**Hand-over after the visit to the schools' supplier**

They equip classrooms with programming kits and want a small educational quadcopter. Pupils of about ten will fly it and program it from a tablet, in classrooms and school halls. They expect to take 30,000 a year. It is a mid-priced product: cost matters, but it has to last through lessons.

What they asked for:

- Class: 128 mm diagonally between rotor centres, 100 g ready to fly.
- It must fit the pocket of their storage case, 210 × 210 × 60 mm, ready to fly.
- Nine minutes of hover on a charge. Near the end of the charge it should still lift a fifth more than its own weight.
- It holds its place indoors, without satellites, and notices walls ahead, behind and on both sides.
- A nose camera that the pupil's program can aim in flight, from 25° above the horizon to straight down.
- A tag game between drones with invisible light. Hits should count from any side. The light must be class 1 under IEC 60825-1.
- If it drifts into a flat wall at 1 m/s, the blades must not touch the wall.
- It survives a flat fall from a desk, 0.7 m, onto a hard floor.
- A pupil changes the battery without tools, with a pull below 15 N. A battery offered the wrong way must never connect. Charging happens outside the drone.
- A teacher can replace whatever breaks most often, with simple hand tools.

The maker is an ordinary consumer-electronics firm. It has machining, printing, sheet-metal work, plastics moulding with its own toolroom, board assembly and final assembly, and the usual suppliers of motors, cells, sensors, fasteners, cut foams and castings.

## Design

**What 100 g and nine minutes leave to work with**

Mass drives everything. My estimate is 108 g: battery pack 31 g, motors 20 g, frame 20 g, guards 8 g, and the rest in shells, boards, camera head, blades, feet and screws. Each rotor therefore carries about 27 g in hover.

At that lift a small brushed motor draws about 1.7 A. Four motors and 0.7 A of electronics make 7.5 A. Nine minutes then need 1.13 Ah. A 1,000 mAh cell would last 8.0 minutes, so I take a 1,200 mAh cell of 34 × 43 × 7.5 mm and 23 g, which gives 1.2 / 7.5 × 60 = 9.6 minutes.

**Rotors: 70 mm, driven directly**

The diagonal is given. With the arms at 46.5° from the cross axis, the rotor centres stand 88.1 mm apart across and 92.8 mm along.

An 80 mm propeller would fit between them. But for equal lift, torque grows with diameter. Hover takes about 1.46 mN m at 70 mm and would take 1.67 at 80 mm, above the 1.5 mN m at which the 8.5 × 20 mm coreless motor is rated. So it is 70 mm.

Brushless motors would outlast brushes, but each needs three leads and a three-phase driver. A brushed one needs two leads and one low-side transistor, but whether its brushes last through lessons is still open. I estimate 39 g of lift a rotor at 3.7 V and 35 g at 3.4 V. Full throttle takes about 2.1 mN m, below the 4 mN m peak but only for short bursts.

The blades are clear PP, about 0.8 to 0.95 mm thick outboard. Three flats in the hub grip the 1 mm shaft. Pips on the clockwise blades match dimples under the clockwise arms.

**One frame carries everything**

Separate arms could be replaced singly, but every joint would need bosses, screws and a passage for leads, and there is no mass for them. One PC-ABS moulding forms the body, battery bay, motor sockets and arms. Each arm is two trusses, their windows closed by a 0.8 mm web, with a channel under the outer one for the motor's leads.

The desk fall sets the load: 0.108 × 9.81 × 0.7 = 0.74 J. If four soft feet each crush 4 mm, the mean force is 46 N an arm, or 23 N a truss. The longest window is 25.5 mm. Cut right through, it would leave its lower strut about four fifths of the shear: 18.5 N × 12.7 mm / 6 mm³ = 39 MPa, plus about 6 MPa along the strut. PC-ABS yields near 55 MPa. But a springy foot peaks near twice the mean force, at 90 MPa. Slim posts across the window would have to bend in the struts' place, so a web closes it. The truss then bends as one beam, at the peak 46 N × 36 mm / 65 mm³ = 25 MPa, and at its shallow end the web carries 46 N / (0.8 mm × 7 mm) = 8 MPa of shear. The webs cost about 1 g. The feet's 4 mm is a guess, so this is a test item.

**Battery above, sensors below**

A pack under the belly would be easy to reach, but it would blind the flow camera and height sensor that hold position. So the pack slides in from the rear, above the main board, and the sensors look down through the belly.

A sprung tongue in the bay's floor clicks into a pocket in the pack. Its faces are 32° on the way in and 55° on the way out, for about 3 N to push and 8 N to pull. The pack's lower edges are bevelled and rails fill the mouth's lower corners, so an upside-down pack stops there. A 6 mm tail gives finger and thumb a hold.

**Aiming the camera from behind**

A servo on the pivot axis would add 14 mm beside a 13.4 mm head and leave the nose lopsided. I put it behind the head, with a 28-tooth pinion on a 32-tooth sector, module 0.5, at 15 mm centres.

The head weighs under 4 g. With its mass 5 mm off the pivot it needs 0.2 mN m, while the servo's rated 6 mN m becomes 6.9 mN m at the head. Travel is 30° up to 90° down, with a stop 4° beyond each end. At about 45° down the laser ring's corner swings to 3.9 mm above the floor, which is why the feet are 13 mm high.

**Keeping blades off walls**

One ring round the whole machine would be heavy and would be scrapped for one crack. Four PA6 guards each cover about 115° and reach 48.2 mm from the rotor axis, 13.2 mm beyond the blade tips. The rim's inner face is 11.3 mm from the tip. A bump at 1 m/s brings 0.5 × 0.108 × 1² = 0.054 J, so a guard must push back with a mean of 5 N to stay clear.

**Seeing walls and taking hits**

Five small infrared boards look out: two ahead, one to each side and one behind. A black baffle gives each emitter and receiver its own tunnel. The two front sensors sit behind windows, and each is read while the other flashes. A bought class 1, 940 nm laser sits under the camera lens. Two 38 kHz receivers stand back to back on an upright board, under a dark window at the rear of the canopy whose frosted inside spreads the light. Flush with the roof there, the window would lie about 3 mm below the crown and miss level shots from ahead, so it rises 5.5 mm above the crown, and the roof has no fins to shade it.

**Processes at 30,000 a year**

This volume pays for moulds, so nearly all shaped parts are injection moulded, with walls near 1 mm and mostly 0.7° of draft. Where steel shuts on steel beside the canopy's hooks and in the openings for the battery's blades, the edges lean 3.5°. The frame needs four slides for truss windows, side openings and sensor ports. Gears are acetal, and the battery case is flame-retardant PC-ABS. The shield can and heat spreader are stamped; pads and foam are die-cut. All 14 screws are the same 1.4 × 4 mm.

**Power, heat and leads**

A 15 A fuse in the pack covers 11 A at full throttle. Each motor switch has a shunt, and the controller stops all four motors when one draws over 3.5 A for 0.2 s. The video processor's 0.8 W passes through a soft pad, the shield can and a second pad into an aluminium plate above the belly vents.

Motor leads run down through the socket and along the arm's channel to keyed plugs. The camera's flex leaves the head near the pivot and bends only about lines parallel to the pivot's axis.

**Assembly and service**

Into the frame go infrared boards, baffles and windows, then motors and feet, then head and servo as one unit under a retainer. The main board is screwed up from below and plugged in. The canopy snaps on, its lead is plugged in, and four screws hold the belly. Battery, guards and propellers come last.

A propeller levers off against the motor can. A guard lifts off once its propeller is off. For a motor, the teacher removes propeller, belly and foot, unplugs it, and pushes it up and out with a pin through the 6.4 mm hole in the ledge below it.

**Check against the brief**

- 128 mm diagonal: met, √(88.1² + 92.8²) = 128 mm.
- 100 g: missed, at about 108 g as drawn and 111 g with the rims closed. Leaving off the guards would save 8 g, but the wall requirement needs them. A lighter cell would miss the nine minutes, so I must ask the schools' supplier whether the extra weight will do.
- Case pocket: met, at 184.5 × 189.2 × 50.3 mm in 210 × 210 × 60 mm.
- Nine minutes: to be tested. 9.6 minutes, or 9.4 with the rims closed, uses the whole charge, and brisk flying will shorten it.
- A fifth of spare lift: 35 / 27.0 = 1.30 calculated, or 35 / 27.8 = 1.26 with the rims closed; to be tested.
- Position holding and wall sensing: all four directions covered; to be tested.
- Camera aim: met, 30° up to 90° down, where 25° up and straight down were asked.
- Tag hits from any side: to be tested. The window's top stands at 44 mm and the roof's crown at 38.5 mm, so 44 − 38.5 = 5.5 mm of it meets level shots. From one bearing on each side, a rear motor hides nearly all but the top 1.5 mm; if shots fail there, window and receivers must rise.
- Class 1 light: the module is bought as class 1; to be tested in the product.
- Flat wall at 1 m/s: clear at rest; guard stiffness to be tested. Keeping out chair legs and fingers: missed. A chair leg can still enter between guards, and so can a pupil's fingers; the rims must run on until they meet and clip together, since long free ends would give way, which costs about 3 g and 0.2 minutes of hover. Three things have to be worked out: a clip that holds in a bump and still lets a single guard lift off; guards of two hands, since from a guard's middle the rims meet after 110° at nose and tail but after 121° at the sides; and whether the front rims stay out of the camera's picture when it looks up. The model below doesn't have the closed rims, and they hold up its release.
- Desk fall: to be tested; the trusses peak at 25 MPa calculated, against a yield near 55 MPa. With the camera about 45° down, the head touches the floor after 3.9 mm of foot crush, so the controller must level it whenever the motors stop, and before it cuts its own power. The model doesn't show that control yet.
- Battery change: no tools, met; about 8 N at the latch plus the contacts' friction, to be tested. A wrong pack never connects: met, though one pushed in tail first presses plastic against the blade tips and could bend them. The tail must get a notch that clears the blades, so that its ends meet the bulkhead first.
- Charging outside the drone: the pack comes out with its own socket and protection board; the charger is a separate item, not designed here.
- Replacement by a teacher: met for blades, guards and feet. Motors: to be tested, since the socket's crush ribs have already been flattened once when a new can goes in.
- Programming from a tablet: not shown. The model has the radio's antenna, but the app and the link have to be worked out.
- Cost: not costed.

Lasting through lessons isn't shown. Hover uses 97% of the motors' rated torque, and 100% with the rims closed, so heat and brush life need an early endurance test. As that leaves nothing for brisk flying, either mass must come off or a stronger motor go in before release, and I must ask the supplier how many flying hours they expect.

design.py (build123d, millimetres) builds the pieces and their assembly, and ends with product, the parts list, where each made piece names the folder of its shop programs. Its other words: bodies: what moves as one, the first standing still; joins: how the copies of a body hold; joints: a tree, each at 0 in the pose drawn; after: joints that move first; holds_by: the pair that keeps a setting, or hand, or load; couples: gears, screws, belts and cables; cables: drawn only; order: each copy with the way it comes from, and how far; show: about six seconds of the product at work; comes_out: pulls right out; limbs: a latch, tab or flap that bends as part of its piece; yearly: how many are made in a year; spec: the ratings, loads, sizes and flows of such a product; drives: what moves each axis; tools: tool points with their payload; balances: it walks, flies, swims or balances. Part 1 of 3:

FILE: design.py
"""Hula educational quadcopter: 128 mm wheelbase, about 108 g, with a tilting nose camera. The nose points to -y."""
from functools import cache
from math import acos, atan2, cos, degrees, hypot, pi, radians, sin, sqrt, tan

from build123d import *


DRAFT = 0.7
SHUT_OFF = 3.5  # the lean of edges along which steel shuts on steel
WALL = 1.0
CANOPY_GATE, EYE_GATE, SCAR_ROOM = 4, 0.8, 0.55  # widths of the two gates that face another piece, and how far that stands back from their scars
SNAP_PLAY = 0.2
SIDES = (1, -1)
LOW = (Align.CENTER, Align.CENTER, Align.MIN)

# Rotors
WHEELBASE, ARM_ANGLE = 128, 46.5
MOTOR_X, MOTOR_Y = WHEELBASE / 2 * cos(radians(ARM_ANGLE)), WHEELBASE / 2 * sin(radians(ARM_ANGLE))
ROTORS = {"front left": (1, -1, 3), "rear right": (-1, 1, -12), "front right": (-1, -1, -17), "rear left": (1, 1, 5)}  # side, end, blade angle; the first two turn clockwise
CAN_D, CAN_LENGTH, CAN_TOP, SHAFT_D, SHAFT_OUT = 8.5, 20, 42.5, 1.0, 5  # standard 8520 coreless motor
CAN_SEAT = CAN_TOP - CAN_LENGTH
PROP_D, HUB_D, HUB_HEIGHT, HUB_GAP = 70, 4.7, 7.2, 0.6
HUB_BORE, HUB_GRIP, HUB_FLATS = 1.1, 0.9, 3  # the drafted bore centres the shaft's tip, and straight flats in it grip the shaft and carry the torque
BLADE_Z, BLADE_EDGE, BLADE_CROWN = 2.6, 0.35, (0.95, -0.6)  # the crown lies ahead of the middle of the chord
BLADE = [(1, 3.0, 0, 24, 1.5, 0), (4, 3.8, 0, 23, 1.35, 0.05), (8, 7.0, 0.3, 22, 1.05, 0.3), (13, 9.2, 0.5, 18, 0.95, 0.45), (20, 8.4, 0.4, 15, 0.9, 0.42),
         (28, 6.6, 0.1, 13, 0.85, 0.33), (PROP_D / 2 - 1, 5.0, 0, 12, 0.82, 0.25)]  # radius, chord, lead, pitch angle, thickness, camber; the thinnest section that fills
TIP = (PROP_D / 2, 3.6, 0, 12, 0.78, 0.15)
MARKS, MARK_D = (5, 6.8), 1.0  # two pips on each clockwise blade match two dimples under each clockwise arm

# Sockets and feet
SEAM_Z, RIM_Z = 13, 31
SOCKET_D, SOCKET_TOP_D = 11.55, 10.9
SEAT_D, SEAT_MOUTH_D, LEDGE_D, PLUG_D, PLUG_HEIGHT = 8.52, 8.68, 6.4, 8.6, 6
SEAT_GRIP, SEAT_RIB, SEAT_RIBS = (8.27, 8.46), 1.0, 6  # crush ribs with a right-angled crest grip the motor over the whole depth of its seat
BARB_Z, BARB_WIDTH, BARB_OUT = 16.6, 2.2, 0.6
NICK_OFFSET, NICK_Z, NICK_SIZE = 3.5, 20.6, (1.2, 3.2)
FOOT = [(3.7, 0), (4.05, 9.2), (5.2, 10.6), (5.4, SEAM_Z)]  # radius, height

# Guards
COLLAR_D, COLLAR_Z, COLLAR_TOP, COLLAR_GAP = 13.4, 23.6, 32.5, 47
TAB_REACH, TAB_Z, TAB_HEIGHT, TONGUE_Z, TONGUE_WIDTH = 10.2, 25.4, 5, 14.8, 5
NAIL_GAP = 0.8  # behind the flared tip of the tongue
GUARD_R, GUARD_TOP, GUARD_RIM, SPOKE_ANGLE = 48.2, 48.6, (1.9, 3.6), 57
SPOKE = [(6.0, 26.0, 6, 3.2, 3.0), (9, 26.3, 6, 2.2, 2.9), (17, 27.1, 6, 2.1, 2.8), (25, 28.0, 7, 2.1, 2.8), (32, 29.2, 14, 2.1, 2.7), (38, 31.8, 34, 2.1, 2.6),
         (42.6, 36.2, 53, 2.1, 2.4), (45.6, 41.3, 66, 2.2, 2.1), (46.8, 44.4, 74, 2.7, 1.8), (47.2, 46.4, 84, 4.4, 1.5)]  # radius, height, slope, width, depth

# Body: rows of height, half width, front, rear, and where the straight side begins and ends
BODY = [(SEAM_Z, 21.3, -39.6, 38.8, -21, 26), (19, 21.22, -39.4, 38.72, -21, 26), (24, 21.15, -38.9, 38.66, -20.6, 26), (27.5, 21.1, -37.6, 38.62, -19.4, 26),
        (29.8, 21.05, -35.3, 38.58, -17.4, 26), (RIM_Z, 21.0, -33.2, 38.55, -15.6, 26)]
BODY_FULL, BODY_WALL = (0.74, 0.73), 1.1
BODY_ROUND = 0.6  # the inside corners between walls, floor, bulkhead and deck
BELLY_Z = 8
BELLY = [(BELLY_Z, 4.6), (8.7, 2.5), (10, 1.0), (11.5, 0.25), (SEAM_Z, 0)]  # height, inset
FLOOR_Z, FLOOR_T, DECK_Z, BULKHEAD_Y, LEDGE_Y = 18.5, 1.3, 30, -17.3, 33  # the bay's floor, the nose deck, and the ends of the bay
BAY_HALF, BAY_TOP, BAY_RIBS, MOUTH_FROM = 18.45, 28.8, (-12.5, 14, 24), 26.5
SIDE_SLOT = (-7, 11, 21, 27)
STRUT_WIDTH, STRUT_TIP_Z, SILL_Z = 2.0, 22.6, 17.3
PLATES = {(1, "outer"): ((20, 14), (43, 41.6)), (1, "inner"): ((18.9, 28.5), (39.6, 45)),
          (-1, "outer"): ((20, -9.8), (43, -41.6)), (-1, "inner"): ((17.2, -26.6), (39.6, -45))}  # root and tip of each truss, by end
TRUSS_WINDOW = {"outer": ((0.2, 2.9), (0.85, 3.1)), "inner": ((0.22, 3.8), (0.83, 2.6))}  # at each end: share of the length, depth of the upper strut
WINDOW_REACH, TRUSS_WEB = 70, 0.8  # the web closes each window on its far side and carries the truss's shear
BLEND, BLENDED = 2.3, ((1, "outer"), (1, "inner"), (-1, "outer"))  # how far a root's blend runs along truss and wall, and the trusses that have one
CHANNEL = (3.0, 1.1, 2.2)  # lower strut's width, its cable channel's width and depth
NIBS, NIB = ((0.3, 1), (0.45, -1), (0.6, 1), (0.75, -1)), 0.3  # staggered nibs that hold the leads in the channel: share of its length, wall

# Canopy
CANOPY = [(RIM_Z, 19.8, -31.7, 37.3, -14.3, 22.5), (33, 18.9, -30.9, 36.5, -14.3, 22.5), (36, 16.4, -28.8, 34, -14.3, 22), (39, 13, -25.5, 30, -14.3, 21)]
CANOPY_FULL, CANOPY_GAP = (0.75, 0.68), 0.12
ROOF_R, ROOF_Y, ROOF_Z, RIDGE_R = 125, 2, 38.5, 2.5
DOT_PITCH, DOT_START, DOT_ROWS, DOT_DEPTH = (2.7, 3.8), 8.8, 10, 0.25
VENT_Y, VENT_FIELD, VENT_D, VENT_PAIR = -7, (6, -21, 5.5), 1.0, 1.8  # the field's half width, front and rear; the vents stand in pairs, which make a honeycomb
HIT_Y, HIT_SIZE, HIT_TOP, HIT_BOARD = 30.8, (7.8, 3.8), 44, (7, 10.4)  # the window and the head of the upright board in it stand above the roof's crown
HOOKS_Y, HOOK_WIDTH, HOOK_BARB = (-4, 8), 4, 0.5

# Nose and camera head
PIVOT_Y, PIVOT_Z, HEAD_TILT, TILT_UP, TILT_DOWN = -41.4, 19, 15, 30, 90
HEAD_HALF, HEAD_R, HEAD_FACE, HEAD_SEAM = 6.7, 8.8, 8.3, 1.6
BARREL_D, BEZEL_D, BARREL_FACE = 9.5, 7.4, 10.8  # a rim that fills in ABS
RING_D, RING_BORE, RING_DROP = 6.6, 3.2, 7.4
RECESS_HALF, RECESS_TOP, CHEEK_X, CHEEK_R = 7.2, 27.8, 9.7, 5.8
STUB_D, STUB_END, STUB_PLAY = 3, 8.4, 0.2
EYE_X, EYE_Y, EYE_Z, EYE_D, EYE_BOSS_D = 11.5, -37, 26.6, 4.3, 6.3
MODULE, SECTOR_TEETH, PINION_TEETH, BACKLASH, MESH_RISE, GEAR_WIDTH = 0.5, 32, 28, 0.05, 12, 1.5
SECTOR_SPAN = range(-3, 10)  # teeth before and after the one in mesh
CENTRES = MODULE * (SECTOR_TEETH + PINION_TEETH) / 2
SERVO_Y, SERVO_Z = PIVOT_Y + CENTRES * cos(radians(MESH_RISE)), PIVOT_Z + CENTRES * sin(radians(MESH_RISE))
SERVO_X, SERVO_SIZE, SPLINE_D, SPLINE_FLAT = -3.2, (14, 6.2, 13.4), 2.6, 1.0  # 2 g servo
SERVO_TOP = SERVO_Z + SERVO_SIZE[1] / 2
SERVO_BOTTOM = SERVO_TOP - SERVO_SIZE[2]
SERVO_PINCH, CRADLE_OPEN, CRADLE_RIBS = 0.04, 4, {1: (-2, 9.6), -1: (5.2, 9.6)}  # crush of roof and ribs, where the front wall begins, and the ribs of the rear and front walls
CAMERA_BASE, CAMERA_BACK, CAMERA_SEAT = 8, 2.6, 6.6
CAMERA_PLAY, CAMERA_PINCH, CAMERA_RIB_Z = 0.05, 0.04, 2  # round its square block, and the crush and place of the four ribs that key it
LASER_D, LASER_LENGTH, LASER_SEAT = 4, 7, 7.4
HEAD_SIDE, HEAD_ROOM, HEAD_SCREW = 1.2, 4.2, (2.8, 5.8)
FLEX_WIDTH, FLEX_T, FLEX_PLAY, FLEX_ANGLE = 4.2, 0.15, 0.25, 30  # 13 ways at 0.3 mm; it leaves the pivot this far above the level
FLEX_X = FLEX_WIDTH / 2 + FLEX_PLAY - HEAD_ROOM
FLEX_SLOT = (-HEAD_ROOM, FLEX_WIDTH + 2 * FLEX_PLAY - HEAD_ROOM, 3.2)  # its sides, and where it ends behind the pivot: 66 degrees each way, for the flex's 60
STOP_RIB, STOP_ANGLE = (5.4, 6.2, 8, 4.4), 64  # the rib's inner, front, rear and lower faces from the pivot, and where its groove ends

# Screws and bosses
SCREW_D, SCREW_LENGTH, PILOT_D, CLEAR_D, BOSS_D, COUNTERBORE_D = 1.4, 4, 1.1, 1.6, 3.2, 3.1
BOARD_SCREWS = [(s * 14, y) for y in (-15.3, 21) for s in SIDES]
BOARD_PINS, PIN_D = [(14, -11.6), (-14, 24.8)], 1.2
BELLY_SCREWS, BELLY_BOSS_Z = [(s * x, y) for x, y in ((16, -22.1), (12.4, 32.1)) for s in SIDES], 12
RETAINER_SCREWS, RETAINER_T = [(13.3, -27), (7.9, -21.1)], 1.2
LIGHT_SCREWS = (13, 23)

# Boards and what stands on them
BOARD_T, BOARD_Z, BOARD_HALF, BOARD_FRONT, BOARD_REAR, BOARD_TONGUE = 0.8, 13.2, 16.5, -19, 29, (5.6, -23.2, 33.9)
BOARD_TOP = BOARD_Z + BOARD_T
LIGHT_Z, LIGHT_HALF, LIGHT_FRONT, LIGHT_REAR, LIGHT_PLUG_Y = 31.2, 5, -19, 34.2, -16.4
DIFFUSER_SIZE, PEG_OFFSET, PEG_D = (9.4, 11, 3.8), 4.6, 1.2
IR_WIDTH, IR_ABOVE, IR_BELOW, IR_WIRES = 5.6, 1.75, 5.1, -3.9  # about the optical axis
PORT_Z, PORT_Y, PORT_DEPTH, EYE_DEPTH, EYE_SEAT = 15.5, 6.2, 2.9, 4.4, 1.0  # side and rear ports, and how far the boards and the eyes' windows lie behind the faces
BAFFLE_D, BAFFLE_FLATS, BAFFLE_GRIP, IR_SPACING, IR_TUNNEL = 4.4, 3.5, 0.1, 1.8, (1.0, 1.9)  # one tunnel for the emitter, one for the receiver
BAFFLE_LENGTH = EYE_DEPTH - EYE_SEAT
CAN_SIZE, CAN_Y, CAN_T, CHIP_AT, CHIP_SIZE = (19, 16, 1.9), 19.5, 0.2, (-3.4, 19.5), (9, 9, 1.2)
CAN_FEET, CAN_FOOT, CAN_LIFT = (6.8, 4.5), 2.6, 0.3  # where the can's feet stand along x and y, their width, and the gap beside them for the board's tracks
PAD_T, PAD_GAP = 0.65, 0.5  # a thermal pad as cut, and as squeezed
SPREADER_T, SPREADER_HALF, SPREADER_LENGTH, SPREADER_LEG, SPREADER_REACH = 0.4, 11.2, 19, 5, 16.2
FLOW_AT, RANGER_AT, BARO_AT, ANTENNA_AT, COAX_AT = (0, 6.6), (0, 0.2), (-4, -4), (0, -13), (0, 31.2)
BUTTON_Y, BUTTON_Z, BUTTON_SIZE, SWITCH_X, BUTTON_TRAVEL = -1.3, 14.6, (4.6, 2.8), 14.8, 0.2
SOCKETS = {"left eye": (8.8, -14, 0), "right eye": (-7.2, -3.1, 0),
           "left": (10.5, 2.4, 90), "right": (-10.5, 2.4, -90), "rear": (6.7, 8.4, 0)}  # place and turn of the sensors' three-way sockets, which share one pin-out
SERVO_SOCKET, LIGHT_SOCKET, FLEX_SOCKET = (6.9, -3.1, 0), (-7.9, -14.2, 0), (FLEX_X, -9)  # four, six and thirteen ways
MOTOR_SOCKETS, MOTOR_PITCH = {1: (13.2, 13.8), -1: (13.2, -7.7)}, 1.2  # by end
BLADES_Y, BLADE_PITCH, BLADE_TIP, BLADE_WAY = -20.7, 2, -12.2, 3.7  # battery connector, and the half width of the blades' way through bulkhead and pack
TOWER = (4.6, -22.1, -18.65)  # half width, front and rear of the plug's body, which stands between the servo's cradle and the bulkhead

# Battery
PACK_HALF, PACK_Z, PACK_HEIGHT, PACK_WALL = 18.2, 18.6, 10, 1.0
PACK_FRONT, PACK_CORNER, PACK_REAR = -17.2, 36, 39.4
CELL_SIZE, CELL_Y, GUARD_BOARD_Y, GUARD_BOARD = (34, 43, 7.5), 13.2, -11.2, (32.6, 7.85)  # 753443 pouch cell, with 0.5 free above it to swell into
PACK_MID, CELL_TAB_X = PACK_Z + PACK_HEIGHT / 2, 12
PACK_ROUND = PACK_WALL / 2  # the tray's inside corners
KEY, KEY_PLAY, KEY_FROM, LEAD_IN = (1.3, 2.8), 0.25, 31, 0.6  # the pack's lower edges are bevelled so wide and high, and rails fill the mouth's lower corners
TAIL_HALF, TAIL_Z, TAIL_T, TAIL_LENGTH, TAIL_HOOK = 7, 22, 1.2, 6, 1.5  # the tail that finger and thumb pull on
LATCH_X, LATCH_WIDTH, LATCH_T, LATCH_ROOT, LATCH_Y, LATCH_BUMP, LATCH_BEND = 7.9, 6.8, FLOOR_T, -0.8, -15, 1.0, 4.2
LATCH_HOLD, LATCH_LEAD, LATCH_CREST = 55, 32, 0.4  # the bump's faces: its 3 N of spring take about 8 N to pull over and 3 N to push over


# ---------------------------------------------------------------- forms that many pieces share
def block(x0, x1, y0, y1, z0, z1, draft=DRAFT):
    """A box that runs from z0 up or down to z1, and narrows on its way by the draft, or by one draft in x and another in y."""
    leans = [2 * abs(z1 - z0) * tan(radians(angle)) for angle in (draft if isinstance(draft, tuple) else (draft, draft))]
    with BuildPart() as form:
        for z, (less_x, less_y) in ((z0, (0, 0)), (z1, leans)):
            with BuildSketch(Plane.XY.offset(z)):
                with Locations(((x0 + x1) / 2, (y0 + y1) / 2)):
                    Rectangle(abs(x1 - x0) - less_x, abs(y1 - y0) - less_y)
        loft(ruled=True)
    return form.part


def post(at, d, start, end, draft=DRAFT, plane=Plane.XY):
    """A round boss or pin on the plane's normal, of diameter d at start, narrowing toward end by the draft."""
    way = plane.z_dir * (1 if end > start else -1)
    foot, length = Plane(plane.from_local_coords((*at, start)), z_dir=way), abs(end - start)
    if not draft:
        return Solid.make_cylinder(d / 2, length, foot)
    return Solid.make_cone(d / 2, d / 2 - length * tan(radians(draft)), length, foot)


def pilot(at, mouth, depth, plane=Plane.XY):
    """The cored hole for a thread-forming screw, with its lead-in."""
    return post(at, PILOT_D, mouth, mouth + depth, 0, plane) + post(at, CLEAR_D, mouth, mouth + 0.3, 45, plane)


def plan(z, half, front, rear, fore, aft, full, inset=0.0):
    """A plan outline with straight sides between fore and aft, and ends as full as given."""
    half, front, rear = half - inset, front + inset, rear - inset
    with BuildSketch(Plane.XY.offset(z)) as outline:
        with BuildLine():
            for s in SIDES:
                Bezier((0, front), (s * half * full[0], front), (s * half, fore + (front - fore) * full[0]), (s * half, fore))
                Line((s * half, fore), (s * half, aft))
                Bezier((s * half, aft), (s * half, aft + (rear - aft) * full[1]), (s * half * full[1], rear), (0, rear))
        make_face()
    return outline.sketch


def hull(sections, ruled=False):
    with BuildPart() as form:
        loft(sections, ruled=ruled)
    return form.part


def paired(shape):
    """A feature of the left side together with its mirror image."""
    return [shape, shape.mirror(Plane.YZ)]


def tooth_outline(teeth, numbers, phase):
    """Points round the involute teeth with these numbers; tooth 0 stands at the angle phase."""
    pitch = MODULE * teeth / 2
    base, root, tip = pitch * cos(radians(20)), pitch - 1.25 * MODULE, pitch + MODULE
    involute = lambda r: tan(acos(min(base / r, 1))) - acos(min(base / r, 1))
    half = lambda r: (pi * MODULE / 2 - BACKLASH) / (2 * pitch) + involute(pitch) - involute(r)
    radii = (root, (root + pitch) / 2, pitch, (pitch + tip) / 2, tip)
    polar = lambda r, a: (r * cos(a), r * sin(a))
    return [[[polar(r, radians(phase) + 2 * pi * n / teeth + s * half(r)) for r in radii[::-s]] for s in (-1, 1)] for n in numbers]


def gear_face(plane, teeth, numbers, phase):
    """A gear's face on the plane; a sector is closed through its centre."""
    flanks = [flank for tooth in tooth_outline(teeth, numbers, phase) for flank in tooth]
    with BuildSketch(plane) as face:
        with BuildLine():
            for flank, following in zip(flanks, flanks[1:]):
                Line(flank[-1], following[0])
            for flank in flanks:
                Spline(flank)
            Polyline(flanks[-1][-1], *([] if len(numbers) == teeth else [(0, 0)]), flanks[0][0])
        make_face()
    return face.sketch


# ---------------------------------------------------------------- frame
@cache
def body_form(inset=0.0):
    """The fuselage between the belly seam and the canopy, or the room that lies inset within it."""
    if not inset:
        return hull([plan(*row, BODY_FULL) for row in BODY])
    rows = [(SEAM_Z - 1, *BODY[0][1:])] + [(z - inset * (z > 25) * 0.6, *rest) for z, *rest in BODY[1:]]
    return hull([plan(*row, BODY_FULL, inset + (row[0] - 17) * tan(radians(DRAFT))) for row in rows])


def canopy_seat(z0, z1, gap=CANOPY_GAP):
    """The well that takes the canopy's skirt and, lower down, the battery."""
    return hull([plan(z, *CANOPY[0][1:], CANOPY_FULL, (RIM_Z - z) * tan(radians(DRAFT)) - gap) for z in (z0, z1)], ruled=True)


def truss_plane(end, kind, share):
    """The upright plane across a truss, at that share of its length."""
    root, tip = (Vector(*p) for p in PLATES[end, kind])
    way = (tip - root).normalized()
    return Plane(root + (tip - root) * share, x_dir=Vector(0, 0, 1).cross(way), z_dir=way)


def truss_top(share):
    return RIM_Z - 0.1 + (STRUT_TIP_Z - RIM_Z) * share


def bar(end, kind, width, tops, edge=0.4, shares=(0, 1)):
    """A drafted bar along a truss that stands on the seam, with broken upper edges."""
    sections = []
    for share, top in zip(shares, tops):
        half = width / 2 - (top - SEAM_Z) * tan(radians(DRAFT))
        with BuildSketch(truss_plane(end, kind, share)) as section:
            Polygon((-width / 2, SEAM_Z), (width / 2, SEAM_Z), (half, top - edge), (half - edge, top), (edge - half, top), (-half, top - edge), align=None)
        sections.append(section.sketch)
    return hull(sections, ruled=True)


@cache
def truss_window(end, kind):
    """The recess between a truss's two struts, which leaves a web behind it. Outer ones are drawn off along x, inner ones along y."""
    inward = Vector(-1, 0, 0) if kind == "outer" else Vector(0, -end, 0)
    plane = Plane(-inward * WINDOW_REACH, x_dir=Vector(0, 0, 1).cross(inward), z_dir=inward)
    grow = (WINDOW_REACH - 30) * tan(radians(DRAFT))
    (u0, top0), (u1, top1) = sorted((truss_plane(end, kind, share).origin.dot(plane.x_dir), truss_top(share) - depth + grow) for share, depth in TRUSS_WINDOW[kind])
    with BuildPart() as form:
        with BuildSketch() as section:
            Polygon((u0 - grow, SILL_Z - grow), (u1 + grow, SILL_Z - grow), (u1 + grow, top1), (u0 - grow, top0), align=None)
            fillet(section.vertices(), 0.9 + grow)
        extrude(amount=WINDOW_REACH - 20, taper=DRAFT)
    middle = truss_plane(end, kind, 0.5)
    outward = middle.x_dir * (-end if kind == "outer" else end)
    return (plane * form.part).split(Plane(middle.origin - outward * (STRUT_WIDTH / 2 - 0.1 - TRUSS_WEB), z_dir=outward))


def blend(end, kind, face):
    """The web that rounds one face of a truss into the body's wall."""
    root, sections = truss_plane(end, kind, 0), []
    for row, z in ((BODY[0], SEAM_Z), (BODY[-1], RIM_Z - 0.15)):
        wall = plan(z, *row[1:], BODY_FULL, 0.04).wire()
        start = root.from_local_coords((face * (STRUT_WIDTH / 2 - 0.04 - (z - SEAM_Z) * tan(radians(DRAFT))), z, -3))
        corner = wall.closest_points(Edge.make_line(start, start + root.z_dir * 12))[0]
        on_wall = max((wall.position_at(wall.param_at_point(corner) + s * BLEND / wall.length) for s in SIDES), key=lambda p: face * p.dot(root.x_dir))
        on_truss, within = corner + root.z_dir * BLEND, corner - root.x_dir * face * 0.5 - Vector(0.5, 0, 0)
        sections.append(Face(Wire([Edge.make_bezier(on_wall, corner, on_truss), Edge.make_line(on_truss, within), Edge.make_line(within, on_wall)])))
    length = (truss_plane(end, kind, 1).origin - root.origin).length
    top = Plane(root.from_local_coords((0, truss_top(0) - 0.1)), z_dir=Vector(0, 0, length) + root.z_dir * (truss_top(0) - truss_top(1)))
    return hull(sections, ruled=True).split(top, Keep.BOTTOM)


def truss(end, kind):
    with BuildPart() as form:
        add(bar(end, kind, STRUT_WIDTH, (truss_top(0), truss_top(1))))
        if (end, kind) in BLENDED:
            add([blend(end, kind, face) for face in SIDES])
        add(truss_window(end, kind), mode=Mode.SUBTRACT)
        if kind == "outer":
            add(bar(end, kind, CHANNEL[0], (SILL_Z - 0.8, SILL_Z - 0.8), 0.3))
    return form.part


def channel(end, width=CHANNEL[1], depth=CHANNEL[2]):
    """The groove under an outer strut that hides a motor's leads."""
    return bar(end, "outer", width, (SEAM_Z + depth, SEAM_Z + depth), 0.25, (-0.06, 1.13))


def nibs(end):
    places = [truss_plane(end, "outer", share).from_local_coords((wall * (CHANNEL[1] / 2 + 0.2), 0)) for share, wall in NIBS]
    return [post((p.X, p.Y), 2 * (NIB + 0.2), SEAM_Z + CHANNEL[2] + 0.1, SEAM_Z + 0.2, 0) for p in places]


def arm_marks(d=MARK_D, depth=0.3):
    """Two dimples under the inner truss of each clockwise rotor."""
    places = [(side, truss_plane(end, "inner", share).origin) for side, end, _ in list(ROTORS.values())[:2] for share in (0.7, 0.78)]
    return [post((side * p.X, p.Y), d, SEAM_Z - 0.1, SEAM_Z + depth, 5) for side, p in places]


def motor_place(side, end, z=0):
    """On a motor's axis, with x pointing away from the body."""
    return Location((side * MOTOR_X, end * MOTOR_Y, z), degrees(atan2(end * MOTOR_Y, side * MOTOR_X)))


def socket_radius(z):
    return (SOCKET_D + (SOCKET_TOP_D - SOCKET_D) * (z - SEAM_Z) / (RIM_Z - SEAM_Z)) / 2


@cache
def socket_form():
    """A motor socket, with the barb that the guard latches on."""
    with BuildPart() as form:
        with Locations((0, 0, SEAM_Z)):
            Cone(SOCKET_D / 2, SOCKET_TOP_D / 2, RIM_Z - SEAM_Z, rotation=(0, 0, 180), align=LOW)
        crest = socket_radius(BARB_Z) + BARB_OUT
        with BuildSketch(Plane.XZ):
            Polygon((5, BARB_Z), (crest, BARB_Z), (crest, BARB_Z + 0.8), (5.2, BARB_Z + 3.4), (5, BARB_Z + 3.4), align=None)
        extrude(amount=BARB_WIDTH / 2, both=True)
    return form.part


@cache
def socket_bore():
    """The motor's ribbed seat and ledge above, the foot's seat below, each with a lead-in."""
    with BuildPart() as form:
        with BuildSketch(Plane.XZ):
            Polygon((0, SEAM_Z), (PLUG_D / 2 + 0.3, SEAM_Z), (PLUG_D / 2, SEAM_Z + 0.4), (PLUG_D / 2 - 0.1, CAN_SEAT - 1.2), (LEDGE_D / 2, CAN_SEAT - 1.2), (LEDGE_D / 2, CAN_SEAT),
                    (SEAT_D / 2, CAN_SEAT), (SEAT_MOUTH_D / 2, RIM_Z - 0.4), (SEAT_MOUTH_D / 2 + 0.2, RIM_Z), (0, RIM_Z), align=None)
        revolve(axis=Axis.Z)
        with BuildPart(mode=Mode.PRIVATE) as rib:
            for crest, z in ((SEAT_GRIP[0], CAN_SEAT), (SEAT_GRIP[1], RIM_Z - 1.1), (SEAT_MOUTH_D + 0.1, RIM_Z - 0.4)):
                with BuildSketch(Plane.XY.offset(z)):
                    Polygon((crest / 2, 0), *(((crest + SEAT_RIB) / 2, -s * SEAT_RIB / 2) for s in SIDES), align=None)
            loft(ruled=True)
        with PolarLocations(0, SEAT_RIBS, 30):
            add(rib.part, mode=Mode.SUBTRACT)
    return form.part


def socket_nick(end, reach=52):
    """The small recess in a socket's flank."""
    y = end * (MOTOR_Y - NICK_OFFSET)
    return Solid.make_box(reach - MOTOR_X - 3.7, *NICK_SIZE, Plane((MOTOR_X + 3.7, y - NICK_SIZE[0] / 2, NICK_Z - NICK_SIZE[1] / 2)))


def side_slot(reach=24):
    y0, y1, z0, z1 = SIDE_SLOT
    with BuildPart() as form:
        with BuildSketch(Plane.YZ.offset(19.2)):
            with Locations(((y0 + y1) / 2, (z0 + z1) / 2)):
                RectangleRounded(y1 - y0, z1 - z0, 0.8)
        extrude(amount=reach - 19.2)
    return form.part


def key_wedge(inset, y0, y1):
    """What lies outside the bevel of the pack's lower left edge, from y0 to y1; a negative inset gives the bay's rail."""
    foot, way = Vector(PACK_HALF - 0.1 - KEY[0], PACK_Z), Vector(*KEY).normalized()
    foot += Vector(-way.Y, way.X) * inset
    low, high = (foot + way * ((z - foot.Y) / way.Y) for z in (FLOOR_Z - 0.6, PACK_Z + KEY[1] + (2 if inset >= 0 else 0.2)))
    with BuildPart() as form:
        with BuildSketch(Plane.XZ.offset(-y0)):
            Polygon(tuple(low)[:2], (20.3, low.Y), (20.3, high.Y), tuple(high)[:2], align=None)
        extrude(amount=y0 - y1)
    return form.part


def bay_mouth(reach=42):
    """The battery's way in through the rear wall. The rails in its lower corners stop a pack that is upside down."""
    with BuildPart() as form:
        for y in (MOUTH_FROM, reach):
            grow = 2 * (y - 29) * tan(radians(DRAFT))
            with BuildSketch(Plane.XZ.offset(-y)):
                with Locations((0, (FLOOR_Z + BAY_TOP) / 2)):
                    Rectangle(2 * BAY_HALF + grow, BAY_TOP - FLOOR_Z + grow)
        loft(ruled=True)
        add(paired(key_wedge(-KEY_PLAY, MOUTH_FROM - 1, BODY[0][3])), mode=Mode.SUBTRACT)
    return form.part


EYES = [Location((s * EYE_X, EYE_Y, EYE_Z)) for s in SIDES]  # each sensor's window, looking along its own -y
PORTS = [*(Location((s * BODY[0][1], PORT_Y, PORT_Z), s * 90) for s in SIDES), Location((0, BODY[0][3], PORT_Z), 180)]
AHEAD = Plane.XZ  # its normal points where the nose does


def baffle_face(plane, less=0.0):
    """A circle with two flats, which keep the tunnels over their diodes."""
    with BuildSketch(plane) as face:
        Circle((BAFFLE_D - less) / 2)
        Rectangle(BAFFLE_D + 1, BAFFLE_FLATS - less, mode=Mode.INTERSECT)
    return face.sketch


def baffle_seat(depth, window, reach=1):
    """The bore from a sensor's board to the outside; an eye has a seat for its window at the mouth."""
    with BuildPart() as form:
        extrude(baffle_face(AHEAD.offset(-depth), BAFFLE_GRIP), amount=depth + reach)
        if window:
            add(post((0, 0), EYE_D + 0.1, -EYE_SEAT, reach, 0, AHEAD))
    return form.part


def sensor_slot(depth):
    """The slot, open below, in which an infrared board stands behind its baffle."""
    half = IR_WIDTH / 2 + 0.05
    with BuildPart() as form:
        for z, wider, thicker in ((IR_ABOVE + 0.05, -0.65, 0), (IR_ABOVE - 0.6, 0, 0.01), (-8, 0.1, 0.11)):
            with BuildSketch(Plane.XY.offset(z)):
                with Locations((0, depth + BOARD_T / 2)):
                    Rectangle(2 * (half + wider), BOARD_T + 0.06 + 2 * thicker)
        loft(ruled=True)
        add(block(0.9 - half, half - 0.9, depth - 1.15, depth + 2.1, 1.4, -8, -DRAFT))
    return form.part


def cheek():
    """One of the two lugs that carry the camera head."""
    with BuildPart() as form:
        with BuildSketch(Plane.YZ.offset(RECESS_HALF - 1)):
            with Locations((PIVOT_Y, PIVOT_Z)):
                Circle(CHEEK_R)
                Rectangle(6, 2 * CHEEK_R, align=(Align.MIN, Align.CENTER))
        extrude(amount=CHEEK_X - RECESS_HALF + 1)
        fillet(form.faces().sort_by(Axis.X)[-1].edges().sort_by(Axis.Y)[:-1], 0.8)
        add(block(0, CHEEK_X, -60, PIVOT_Y + 5.9, SEAM_Z, RIM_Z), mode=Mode.INTERSECT)
    return form.part


def pivot_slot():
    with BuildPart() as form:
        with BuildSketch(Plane.YZ.offset(RECESS_HALF - 1)):
            with Locations((PIVOT_Y, PIVOT_Z)):
                Circle((STUB_D + STUB_PLAY) / 2)
                Trapezoid(STUB_D + STUB_PLAY + 0.2, 8, 90 - degrees(atan2(0.1, 8)), align=(Align.CENTER, Align.MAX))
        extrude(amount=3)
        add(block(0, STUB_END + 0.1, -60, -30, PIVOT_Z + 2, SEAM_Z - 3, -DRAFT), mode=Mode.INTERSECT)
    return form.part


def latch_bump(grow=0.0):
    """The bump on the latch, steep in front and shallow behind; grown, it is the pocket under the pack."""
    low, top, half = FLOOR_Z - 0.1 - grow, FLOOR_Z + LATCH_BUMP + grow, LATCH_CREST / 2
    front, rear = LATCH_Y - half - grow * tan(radians(LATCH_HOLD / 2)), LATCH_Y + half + grow * tan(radians(LATCH_LEAD / 2))
    with BuildPart() as form:
        with BuildSketch(Plane.YZ.offset(LATCH_X)):
            Polygon((front - (top - low) / tan(radians(LATCH_HOLD)), low), (rear + (top - low) / tan(radians(LATCH_LEAD)), low), (rear, top), (front, top), align=None)
        extrude(amount=LATCH_WIDTH / 2 + (grow and grow + 0.3), both=True)
    return form.part


def latch():
    """The sprung tongue in the bay's floor that keeps the battery in."""
    return block(LATCH_X - LATCH_WIDTH / 2, LATCH_X + LATCH_WIDTH / 2, LATCH_Y - 1, LATCH_ROOT + 1, FLOOR_Z - LATCH_T, FLOOR_Z, 0) + latch_bump()


def cradle_rib(x, wall):
    """A straight crush rib on the rear (1) or front (-1) wall of the servo's cradle, with a lead-in at its lower end."""
    crest = SERVO_Y + wall * (SERVO_SIZE[1] / 2 - SERVO_PINCH)
    with BuildPart() as form:
        with BuildSketch(Plane.YZ.offset(x)):
            Polygon((crest, SERVO_TOP + 0.3), (crest, 18.2), (crest + wall * 0.3, 17.2), (crest + wall * 0.6, 17.2), (crest + wall * 0.6, SERVO_TOP + 0.3), align=None)
        extrude(amount=0.4, both=True)
    return form.part


SERVO_BOX = (SERVO_X - 0.1, SERVO_X + SERVO_SIZE[0] + 0.05, SERVO_Y - SERVO_SIZE[1] / 2 - 0.05, SERVO_Y + SERVO_SIZE[1] / 2 + 0.05)
BOSSES = ([(at, BOARD_TOP, FLOOR_Z - 0.5) for at in BOARD_SCREWS] + [(at, SERVO_BOTTOM, DECK_Z - 0.5) for at in RETAINER_SCREWS]
          + [(at, BELLY_BOSS_Z, DECK_Z - 0.5 if at[1] < 0 else FLOOR_Z - 0.5) for at in BELLY_SCREWS])  # place, mouth, root
SENSORS = ((EYES, EYE_DEPTH, True), (PORTS, PORT_DEPTH, False))  # places, the board's depth, and whether a window covers the baffle
GATE_AT = (0, -20.4)


@cache
def fuselage():
    """The hollow body: a room below the floor and in the nose, and the battery bay above."""
    x0, x1, y0, y1 = SERVO_BOX
    under_deck, under_floor = DECK_Z - BODY_WALL, FLOOR_Z - FLOOR_T
    with BuildPart() as room:
        add(body_form(BODY_WALL))
        # Floor, deck, sensor holders and the servo's cradle stay standing in the room
        add([block(-30, 30, BULKHEAD_Y - 1.2, 50, under_floor, 40, -DRAFT), block(-31, 31, -50, 0, under_deck, 41, 0),
             *(port * block(-3.9, 3.9, 0, PORT_DEPTH + 1.8, 2.5, SEAM_Z - PORT_Z - 2) for port in PORTS)], mode=Mode.SUBTRACT)
        fillet(room.edges(Select.NEW).filter_by_position(Axis.Z, SEAM_Z, RIM_Z), BODY_ROUND)
        add([*(eye * block(-4.4, 4.4, 0, EYE_DEPTH + 1.8, 3, -5) for eye in EYES), block(x0, x1 + 1.35, y0 - 1.35, TOWER[1], DECK_Z, 17)], mode=Mode.SUBTRACT)
    with BuildPart() as bay:
        add(canopy_seat(FLOOR_Z, RIM_Z + 1))
        add(block(-30, 30, -50, BULKHEAD_Y, FLOOR_Z - 1, DECK_Z), mode=Mode.SUBTRACT)
        fillet(bay.edges().filter_by_position(Axis.Z, FLOOR_Z - 0.1, FLOOR_Z + 0.1) + bay.edges(Select.NEW).filter_by_position(Axis.Z, FLOOR_Z + 1, DECK_Z - 1), BODY_ROUND)
        add([block(-30, 30, LEDGE_Y, 50, FLOOR_Z - 1, DECK_Z, 0),
             *(rib for y in BAY_RIBS for rib in paired(block(BAY_HALF - 0.1, 22, y - 0.6, y + 0.6, FLOOR_Z - 1, DECK_Z))),
             *paired(key_wedge(-KEY_PLAY, KEY_FROM, BODY[0][3]))], mode=Mode.SUBTRACT)
    with BuildPart() as boss:
        add(post((0, 0), EYE_BOSS_D + 0.9, -4.5, 0, 6, AHEAD))
        fillet(boss.faces().sort_by(Axis.Y)[0].edges(), 0.6)
    with BuildPart() as body:
        add([body_form(), *(eye * boss.part for eye in EYES), *(side for key in PLATES for side in paired(truss(*key)))])
        add([room.part, bay.part], mode=Mode.SUBTRACT)
    return body.part


@cache
def make_frame():
    x0, x1, y0, y1 = SERVO_BOX
    motors = [motor_place(side, end) for side, end, _ in ROTORS.values()]
    deck, floor = (DECK_Z - 2, DECK_Z + 0.5, 0), (FLOOR_Z - 2, FLOOR_Z + 1, 0)
    with BuildPart() as frame:
        add([fuselage(), *paired(cheek()), *(motor * socket_form() for motor in motors)])
        add([
            bay_mouth(), *paired(side_slot()), button_notch(), head_recess(),
            block(x0 - 1, x1 + 0.15, y0 - 0.15, y1 + 0.15, 14, SERVO_TOP - SERVO_PINCH),  # the servo's pocket; the retainer clamps it to the roof
            block(x0 + 1.2, x1, y0 + 1.2, y1, DECK_Z + 0.5, SERVO_TOP + 1.2),  # cored from above
            block(-HEAD_HALF - 0.4, GEAR_WIDTH - HEAD_HALF + 0.6, SERVO_Y - 3.8, SERVO_Y + 4.4, *deck),  # room for the pinion
            block(-13.7, -6.4, -21.3, -18.9, *deck),  # for the light's cable and its plug
            blade_way(),
            block(-CANOPY_GATE / 2 - 0.5, CANOPY_GATE / 2 + 0.5, CANOPY[0][3] - 0.6, CANOPY[0][3] + SCAR_ROOM, DECK_Z - 0.3, RIM_Z + 1, -DRAFT),  # for the scar of the canopy's gate
            *(block(s * 1.5, s * 11.5, 6, 28.5, *floor) for s in SIDES),  # for cooling air
            *(motor * socket_bore() for motor in motors),
            *(nick for end in SIDES for nick in paired(socket_nick(end))),
            *(place * sensor_slot(depth) for places, depth, _ in SENSORS for place in places),
            *arm_marks(),
        ], mode=Mode.SUBTRACT)
        add([
            *paired(pivot_slot()),
            *(groove for end in SIDES for groove in paired(channel(end))),
            *(place * baffle_seat(*sizes) for places, *sizes in SENSORS for place in places),
            block(x0 - 1, CRADLE_OPEN, y0 - 2, y0 + 0.2, 14, RECESS_TOP - 0.1),  # the cradle's front is open where the flex runs and the laser swings by
            block(EYE_X - 3, EYE_X + 3, EYE_Y + 5, y0 + 0.5, 14, EYE_Z - 4.9),  # and under the left eye's board
            block(LATCH_X - LATCH_WIDTH / 2 - 1.1, LATCH_X + LATCH_WIDTH / 2 + 1.1, LATCH_Y - 2.1, LATCH_ROOT, *floor),  # round the latch
        ], mode=Mode.SUBTRACT)
        add(block(STOP_RIB[0], RECESS_HALF + 0.4, PIVOT_Y + STOP_RIB[1], PIVOT_Y + STOP_RIB[2], DECK_Z - 1, PIVOT_Z + STOP_RIB[3]))  # the head's stop
        add([*(cradle_rib(x, wall) for wall, places in CRADLE_RIBS.items() for x in places), *(copy for end in SIDES for nib in nibs(end) for copy in paired(nib))])
        web = RETAINER_SCREWS[1]
        add([latch(), block(web[0] - 1, web[0] + 1, web[1], BULKHEAD_Y - 0.6, DECK_Z - 0.5, FLOOR_Z - FLOOR_T + 0.2), post(GATE_AT, 2.8, DECK_Z, RIM_Z, -2), *(post(at, BOSS_D, mouth, root, -DRAFT) for at, mouth, root in BOSSES),
             *(pin for at in BOARD_PINS for pin in (post(at, 2, BOARD_TOP, FLOOR_Z - 0.5, -DRAFT), post(at, PIN_D, BOARD_TOP, BOARD_Z - 0.6, 3)))])
        add([pilot(at, mouth, 3.8) for at, mouth, _ in BOSSES], mode=Mode.SUBTRACT)
    return frame.part


def head_recess():
    return block(-RECESS_HALF - 0.06, RECESS_HALF + 0.06, -70, SERVO_BOX[2] - 1.5, SEAM_Z - 1, RECESS_TOP)


def blade_way():
    """The opening in bulkhead and floor for the battery connector's blades."""
    return block(-BLADE_WAY, BLADE_WAY, BULKHEAD_Y - 2, BLADE_TIP + 0.6, PACK_MID + 2, FLOOR_Z - 2, (-SHUT_OFF, -DRAFT))


def button_notch(reach=23):
    return block(19.5, reach, BUTTON_Y - BUTTON_SIZE[0] / 2 - 0.2, BUTTON_Y + BUTTON_SIZE[0] / 2 + 0.2, SEAM_Z - 1, BUTTON_Z + BUTTON_SIZE[1] / 2 + 0.2, 0)


# ---------------------------------------------------------------- belly shell
@cache
def belly_form(inset=0.0):
    rows = [(z + inset * (1 - (z - BELLY_Z) / (SEAM_Z - BELLY_Z)), less + inset * min(0.4 + (z - BELLY_Z) / 3, 1.1)) for z, less in BELLY]
    if inset:
        rows[-1] = (SEAM_Z + 0.5, rows[-1][1])
    return hull([plan(z, *BODY[0][1:], BODY_FULL, less) for z, less in rows])


def pivot_tongue():
    """The lug and tongue that close a cheek's slot under the head's stub."""
    with BuildPart() as form:
        add(block(RECESS_HALF + 0.1, CHEEK_X - 0.1, PIVOT_Y - 1.7, -37.7, SEAM_Z, SEAM_Z - 1.9))
        add(block(RECESS_HALF + 0.1, STUB_END, PIVOT_Y - STUB_D / 2, PIVOT_Y + STUB_D / 2, SEAM_Z, PIVOT_Z - 1))
        add(post((PIVOT_Y, PIVOT_Z), STUB_D + STUB_PLAY, 0, CHEEK_X, 0, Plane.YZ), mode=Mode.SUBTRACT)
    return form.part


@cache
def make_belly():
    with BuildPart() as belly:
        add(belly_form())
        add(belly_form(WALL), mode=Mode.SUBTRACT)
        add(block(-RECESS_HALF, RECESS_HALF, -50, -30.2, BELLY_Z - 1, SEAM_Z + 1, -DRAFT), mode=Mode.SUBTRACT)
        add(paired(pivot_tongue()))
        for at in BELLY_SCREWS:
            with BuildPart(mode=Mode.PRIVATE) as boss:
                add(post(at, COUNTERBORE_D + 1.9, BELLY_BOSS_Z, BELLY_Z, -DRAFT))
                add(belly_form(WALL / 2), mode=Mode.INTERSECT)
            add(boss.part)
            add([post(at, COUNTERBORE_D, BELLY_BOSS_Z - WALL, BELLY_Z - 1, -DRAFT), post(at, CLEAR_D, BELLY_Z, SEAM_Z, 0)], mode=Mode.SUBTRACT)
        # Tabs that centre it in the frame
        for y in (-15, 19):
            add(paired(block(19.05, 20.1, y - 2.5, y + 2.5, 9.9, SEAM_Z + 1.2) + block(19.6, 20.5, y - 2.4, y + 2.4, 10.8, SEAM_Z)))
        # Vents, and the openings for the flow camera and the height sensor
        with BuildSketch(Plane.XY.offset(BELLY_Z - 1)):
            with Locations((0, CAN_Y)):
                with GridLocations(2.8, 0, 8, 1):
                    SlotOverall(18, 1.3, rotation=90)
            with Locations((0, -22)):
                with GridLocations(2.8, 0, 8, 1):
                    SlotOverall(7, 1.3, rotation=90)
            with Locations(FLOW_AT):
                Circle(3)
            with Locations(RANGER_AT):
                RectangleRounded(6.4, 4.4, 1.2)
        extrude(amount=WALL + 1.5, mode=Mode.SUBTRACT)
    return belly.part


# ---------------------------------------------------------------- canopy
def roof_height(x, y):
    return ROOF_Z - ROOF_R + sqrt(ROOF_R ** 2 - x ** 2 - (y - ROOF_Y) ** 2)


@cache
def canopy_form(inset=0.0):
    """Sloping flanks under a crowned roof, on a short skirt; inset gives the room within, and leaves the pierced roof thicker."""
    rows = [(DECK_Z - (inset > 0), *CANOPY[0][1:]), *CANOPY]
    with BuildPart() as form:
        loft([plan(z - 0.4 * inset, *rest, CANOPY_FULL, inset) for z, *rest in rows[1:]])
        with Locations((0, ROOF_Y, ROOF_Z - ROOF_R)):
            Sphere(ROOF_R - 1.3 * inset, rotation=(0, 90, 0), mode=Mode.INTERSECT)
        fillet(form.faces().filter_by(GeomType.SPHERE)[0].edges(), RIDGE_R - inset)
        extrude(form.faces().sort_by(Axis.Z)[0], amount=RIM_Z - 0.4 * inset - rows[0][0])
    return form.part


def dots():
    """The roof's pattern: the dimples as (x, y, diameter), and the vents as (x, y)."""
    half, front, rear = VENT_FIELD
    dimples, vents = [], []
    for column in range(-4, 5):
        for row in range(DOT_ROWS):
            x, y = column * DOT_PITCH[0], DOT_START - DOT_PITCH[1] * (row + column % 2 / 2)
            if (abs(column) == 4 and row == 0) or (y < -26 and abs(column) < 2):
                continue
            if abs(x) < half and front + 0.4 * abs(x) - 1 < y < rear:
                vents += [(x + s * VENT_PAIR / 2, y) for s in SIDES]
            else:
                dimples.append((x, y, 1.3 + 0.08 * row - 0.1 * abs(column)))
    return dimples, vents


def oval(rows):
    """Ovals round the rear window, each at its height and grown by so much."""
    sections = []
    for z, grow in rows:
        with BuildSketch(Plane.XY.offset(z)) as section:
            with Locations((0, HIT_Y)):
                Ellipse(HIT_SIZE[0] + grow, HIT_SIZE[1] + grow)
        sections.append(section.sketch)
    return hull(sections, ruled=True)


def hook_lane(y, x0, x1, bottom):
    """The room between a hook's two leaning sides, which are its width apart at the barb."""
    half = HOOK_WIDTH / 2 + (bottom - SIDE_SLOT[3]) * tan(radians(SHUT_OFF))
    return block(x0, x1, y - half, y + half, bottom, RIM_Z, -SHUT_OFF)


def hook(y):
    """A snap hook that narrows from its root to its barb."""
    outside, catch = CANOPY[0][1] + 0.05, SIDE_SLOT[3] - SNAP_PLAY
    with BuildPart() as form:
        with BuildSketch(Plane.XZ.offset(-y)):
            Polygon((outside - 1.1, RIM_Z - 0.2), (outside - 1, catch - 1.8), (outside - 0.4, catch - 1.8), (outside + HOOK_BARB, catch - 0.4), (outside + HOOK_BARB, catch),
                    (outside, catch), (outside - 0.035, RIM_Z - 0.2), align=None)
        extrude(amount=HOOK_WIDTH, both=True)
        add(hook_lane(y, 0, 30, catch - 2), mode=Mode.INTERSECT)
    return form.part

@cache
def make_canopy():
    dimples, vents = dots()
    light_top = LIGHT_Z + BOARD_T
    with BuildPart() as room:
        add(canopy_form(WALL))
        add(oval([(light_top + WALL, 1.0), (40, 1.2)]), mode=Mode.SUBTRACT)
        add([post((0, y), BOSS_D, light_top, 40, -DRAFT) for y in LIGHT_SCREWS], mode=Mode.SUBTRACT)
    with BuildPart() as canopy:
        add(canopy_form())
        add(room.part, mode=Mode.SUBTRACT)
        add(oval([(light_top - 0.5, 0), (40, 0.1)]), mode=Mode.SUBTRACT)
        for y in LIGHT_SCREWS:
            add(pilot((0, y), light_top, 3.7), mode=Mode.SUBTRACT)
        for y in HOOKS_Y:
            add(paired(hook(y)))
        # Two fins keep the battery's nose down
        add(paired(block(12.2, 13.5, -15.5, -11.5, roof_height(13, -15) - 0.4, PACK_Z + PACK_HEIGHT + 0.1)))
        balls = [(x, y, (d * d / 4 + DOT_DEPTH ** 2) / (2 * DOT_DEPTH)) for x, y, d in dimples]
        add([Solid.make_sphere(r, Plane((x, y, roof_height(x, y) + r - DOT_DEPTH), z_dir=(0, 1, 0))) for x, y, r in balls], mode=Mode.SUBTRACT)
        add([post(at, VENT_D, roof_height(*at) - 1.5, 40, 0) for at in vents], mode=Mode.SUBTRACT)
    return canopy.part


@cache
def make_rear_window():
    foot = LIGHT_Z + BOARD_T
    with BuildPart() as window:
        with BuildSketch(Plane.XY.offset(foot)):
            with Locations((0, HIT_Y)):
                Ellipse(HIT_SIZE[0] + 0.9, HIT_SIZE[1] + 0.9)
                with Locations((0, 1.5)):
                    Rectangle(30, 10, align=(Align.CENTER, Align.MIN), mode=Mode.SUBTRACT)
        extrude(amount=WALL - 0.05)
        add(oval([(foot, -0.1), (HIT_TOP - 0.7, -0.24), (HIT_TOP - 0.25, -0.5), (HIT_TOP, -1.5)]))
        add(oval([(foot, -1.15), (HIT_TOP - 1.1, -1.3)]), mode=Mode.SUBTRACT)
    return window.part


@cache
def make_diffuser():
    x, y, height = DIFFUSER_SIZE[0] / 2, DIFFUSER_SIZE[1] / 2, DIFFUSER_SIZE[2]
    with BuildPart() as diffuser:
        add(block(-x, x, -y, y, 0, height, 3))
        fillet(diffuser.edges().sort_by(Axis.Z)[4:], 1.2)
        add(block(1.1 - x, x - 1.1, 1.7 - y, y - 1.7, 0, height - 1.1, 3), mode=Mode.SUBTRACT)
        add([post((0, s * PEG_OFFSET), PEG_D - 0.15, 0, -BOARD_T - 0.3, 0) for s in SIDES])
    return diffuser.part


@cache
def make_eye_window():
    """An infrared window, on its own z axis, with a slightly domed face."""
    with BuildPart() as window:
        with BuildSketch(Plane.XZ):
            with BuildLine():
                Polyline((0, 1.2), (0, 0), (EYE_D / 2 - 0.15, 0), (EYE_D / 2, 0.15), (EYE_D / 2, 1.0))
                TangentArc((0, 1.2), (EYE_D / 2, 1.0), tangent=(1, 0))
            make_face()
        revolve(axis=Axis.Z)
    return window.part


def scar_dimple():
    """The room in the baffle's middle wall for the scar of an eye window's gate."""
    return post((0, 0), EYE_GATE + 0.7, BAFFLE_LENGTH, BAFFLE_LENGTH - SCAR_ROOM, 10)


@cache
def make_baffle():
    """A soft black plug that stands on an infrared board, at z = 0; the wall between its tunnels keeps the emitter's light from the receiver."""
    with BuildPart() as baffle:
        extrude(baffle_face(Plane.XY), amount=BAFFLE_LENGTH)
        chamfer(baffle.edges().group_by(Axis.Z)[0], 0.2)
        with BuildSketch():
            with GridLocations(IR_SPACING, 0, 2, 1):
                RectangleRounded(*IR_TUNNEL, 0.3)
        extrude(amount=BAFFLE_LENGTH, mode=Mode.SUBTRACT)
        add(scar_dimple(), mode=Mode.SUBTRACT)
    return baffle.part


@cache
def make_button():
    """Built on its own z axis, which points outward; z = 0 is where its flange meets the wall."""
    width, height = BUTTON_SIZE
    with BuildPart() as button:
        with BuildSketch():
            RectangleRounded(width, height, 0.5)
        extrude(amount=1.9)
        chamfer(button.edges().group_by(Axis.Z)[-1], 0.3)
        with BuildSketch():
            with Locations((0, 0.4)):
                RectangleRounded(width + 2, height + 0.8, 0.5)
        extrude(amount=-WALL)
        add(post((0, 0), 2.2, -WALL, SWITCH_X + 2.1 - BUTTON_X, 2))
    return button.part


BUTTON_X = BODY[0][1] - BODY_WALL - 0.25  # leaves the cap free, so that it never rests on the switch


# ---------------------------------------------------------------- guards, propellers, feet
def spoke(flare):
    """A spoke that rises from the collar to the rim; at the rim it spreads to both sides (0) or to one."""
    sections = []
    for r, z, slope, width, depth in SPOKE:
        shift = flare * (width - 2.1) / 2 * (r > 40)
        way = Vector(cos(radians(slope)), 0, sin(radians(slope)))
        with BuildSketch(Plane((r, shift, z), x_dir=(0, 1, 0), z_dir=way)) as section:
            RectangleRounded(width, depth, 0.65)
        sections.append(section.sketch)
    return hull(sections)


def latch_window(reach=8):
    return block(4, reach, -BARB_WIDTH / 2 - SNAP_PLAY, BARB_WIDTH / 2 + SNAP_PLAY, BARB_Z - SNAP_PLAY, BARB_Z + 3.6, 0)


@cache
def make_guard():
    """Stands on the motor's axis at its height above the floor, with x pointing away from the body."""
    bore = lambda z: socket_radius(z) + 0.04
    outer, thick, high = COLLAR_D / 2, *GUARD_RIM
    with BuildPart() as rim:
        with BuildSketch(Plane.XZ.rotated((0, 0, -SPOKE_ANGLE - 1.3))):
            with Locations((GUARD_R - thick / 2, GUARD_TOP - high / 2)):
                RectangleRounded(thick, high, 0.75)
        revolve(axis=Axis.Z, revolution_arc=2 * SPOKE_ANGLE + 2.6)
        for s in SIDES:
            with BuildSketch(Plane.YZ.rotated((0, 0, s * SPOKE_ANGLE)).offset(GUARD_R - 4)):
                with Locations((s * 1.0, GUARD_TOP + 0.05)):
                    Rectangle(5.2, 5.2)
                with Locations((s * -1.55, GUARD_TOP - 2.55)):
                    Circle(2.65, mode=Mode.SUBTRACT)
            extrude(amount=6, mode=Mode.SUBTRACT)
    with BuildPart() as guard:
        with BuildSketch(Plane.XZ.rotated((0, 0, 180))) as collar:
            Polygon((5, COLLAR_Z), (outer - 0.04, COLLAR_Z), (outer, SPOKE[0][1]), (outer - 0.1, COLLAR_TOP), (CAN_D / 2 + 0.3, COLLAR_TOP), (CAN_D / 2 + 0.3, RIM_Z), (5, RIM_Z), align=None)
            fillet(collar.vertices().group_by(Axis.Y)[-1].sort_by(Axis.X)[-1], 1.1)
        revolve(axis=Axis.Z)
        # The gap that clears the trusses, and a finger tab at each of its sides
        for z in (COLLAR_Z - 1, COLLAR_TOP + 1):
            apex, spread = (z - SPOKE[0][1]) * tan(radians(DRAFT + 0.3)), 9 * tan(radians(COLLAR_GAP))
            with BuildSketch(Plane.XY.offset(z)):
                Polygon((apex, 0), (apex - 9, spread), (apex - 9, -spread), align=None)
        loft(ruled=True, mode=Mode.SUBTRACT)
        with BuildPart(mode=Mode.PRIVATE) as tab:
            add(block(5, TAB_REACH, -0.7, 0.7, TAB_Z, TAB_Z + TAB_HEIGHT))
            fillet(tab.edges().filter_by(Axis.Y).sort_by(Axis.X)[-2:], 0.8)
        add([tab.part.rotate(Axis.Z, s * (180 - COLLAR_GAP - 9)) for s in SIDES])
        # Latch tongue, flared at its tip so that a nail lifts it off the barb
        with BuildPart(mode=Mode.PRIVATE) as tongue:
            with BuildSketch(Plane.XZ.rotated((0, 0, 180))):
                tip = bore(TONGUE_Z) + NAIL_GAP
                Polygon((tip, TONGUE_Z), (tip + 0.9, TONGUE_Z), (tip + 0.9, TONGUE_Z + 0.5), (outer + 0.08, TONGUE_Z + 1.4), (outer - 0.06, COLLAR_Z + 0.5), (5, COLLAR_Z + 0.5),
                        (5, TONGUE_Z + 2), align=None)
            revolve(axis=Axis.Z)
            add(block(0, 10, -TONGUE_WIDTH / 2, TONGUE_WIDTH / 2, COLLAR_Z + 1, TONGUE_Z - 1), mode=Mode.INTERSECT)
        add(tongue.part)
        add(rim.part)
        add([spoke(-turn).rotate(Axis.Z, turn * SPOKE_ANGLE) for turn in (-1, 0, 1)])
        with Locations((0, 0, TONGUE_Z)):
            Cone(bore(TONGUE_Z), bore(RIM_Z), RIM_Z - TONGUE_Z, align=LOW, mode=Mode.SUBTRACT)
        add(latch_window(), mode=Mode.SUBTRACT)
    return guard.part


def blade_plane(row, hand):
    """The plane of one blade section: its x runs along the chord toward the leading edge."""
    r, _, lead, pitch, *_ = row
    return Plane((r, hand * lead, BLADE_Z), x_dir=(0, hand * cos(radians(pitch)), sin(radians(pitch))), z_dir=(hand, 0, 0))


def propeller(hand):
    """Two thin cambered blades on a domed hub; hand 1 turns anticlockwise seen from above."""
    def sections(rows):
        for row in rows:
            half, thickness, camber, edge = row[1] / 2, *row[4:], BLADE_EDGE / 2
            with BuildSketch(blade_plane(row, hand)) as section:
                with BuildLine():
                    for s in SIDES:
                        crown = (8 * (camber + s * thickness / 2) - s * edge * 2) / 6
                        Bezier((half, s * edge), *((share * half, crown) for share in BLADE_CROWN), (-half, s * edge))
                        Line((s * half, edge), (s * half, -edge))
                make_face()
            yield section.sketch
    blade = hull(list(sections(BLADE))) + hull(list(sections([BLADE[-1], TIP])))
    with BuildPart() as prop:
        with BuildSketch(Plane.XZ):
            with BuildLine():
                shoulder = (HUB_D / 2 - 0.06, HUB_HEIGHT - HUB_D / 2)
                Polyline((0, HUB_HEIGHT), (0, 0), (HUB_D / 2 - 0.7, 0), (HUB_D / 2, BLADE_Z - 0.8), shoulder)
                TangentArc((0, HUB_HEIGHT), shoulder, tangent=(1, 0))
            make_face()
        revolve(axis=Axis.Z)
        add([blade, blade.rotate(Axis.Z, 180)])
        if hand < 0:
            add([post((s * r, 0), MARK_D, BLADE_Z + 0.2, BLADE_Z + 1.0, 10) for r in MARKS for s in SIDES])
        add(post((0, 0), HUB_BORE, 0, SHAFT_OUT - HUB_GAP), mode=Mode.SUBTRACT)
        with BuildSketch():
            with PolarLocations(HUB_GRIP / 2, HUB_FLATS):
                Rectangle(0.2, HUB_GRIP, align=(Align.MIN, Align.CENTER))
        extrude(amount=SHAFT_OUT - HUB_GAP)
        add(post((0, 0), HUB_BORE + 0.5, 0, 0.45, 45), mode=Mode.SUBTRACT)
    return prop.part


@cache
def make_propeller_cw():
    return propeller(-1)


@cache
def make_propeller_ccw():
    return propeller(1)


@cache
def make_foot():
    """A soft stepped peg with a gripping ring; the gap in its plug, toward -x, lets the motor's leads out."""
    plug, top = PLUG_D / 2 + 0.09, SEAM_Z + PLUG_HEIGHT
    with BuildPart() as foot:
        with BuildSketch(Plane.XZ) as profile:
            Polygon((0, 0), *FOOT, (plug, SEAM_Z), (plug - 0.05, top - 2), (plug + 0.1, top - 1.6), (plug - 0.07, top - 0.6), (plug - 0.3, top), (3.35, top), (2.75, 1.2), (0, 1.2), align=None)
            fillet(profile.vertices().group_by(Axis.Y)[0].sort_by(Axis.X)[-1], 0.9)
        revolve(axis=Axis.Z)
        add(block(-6, 0, -1.3, 1.3, SEAM_Z, top + 1, -3), mode=Mode.SUBTRACT)
    return foot.part


# ---------------------------------------------------------------- camera head, built round its pivot with the lens along -y
def head_form(inset=0.0):
    """The drum with its flat face and square chin, drafted away from the seam."""
    r, face, half = HEAD_R - inset, HEAD_FACE - inset, HEAD_HALF - inset
    with BuildPart() as form:
        with BuildSketch(Plane.YZ) as profile:
            with BuildLine():
                brow = (-face, 0.6)
                ThreePointArc((0, -r), (r, 0), (0, r))
                Bezier((0, r), (-0.55 * face, r), (-face, 0.6 * r), brow)
                Polyline(brow, (-face, 0.15 - r), (0, -r))
            make_face()
            fillet(profile.vertices().group_by(Axis.X)[0].sort_by(Axis.Y)[0], 1.5 - inset)
        extrude(amount=half, both=True)
        with BuildSketch(Plane.XY.offset(-12)):
            lean = 12 * tan(radians(DRAFT))
            Polygon(*[(s * (half - 0.01 - less), y) for s in SIDES for less, y in ((lean, -12), (0, 0), (lean, 12))[::s]], align=None)
        extrude(amount=24, mode=Mode.INTERSECT)
        if not inset:
            fillet([e for e in form.edges() if abs(e.center().X) > half - 0.3 and e.bounding_box().size.X < 0.5 and not (abs(e.center().Y) < 0.01 and e.length > r)], 0.6)
    return form.part
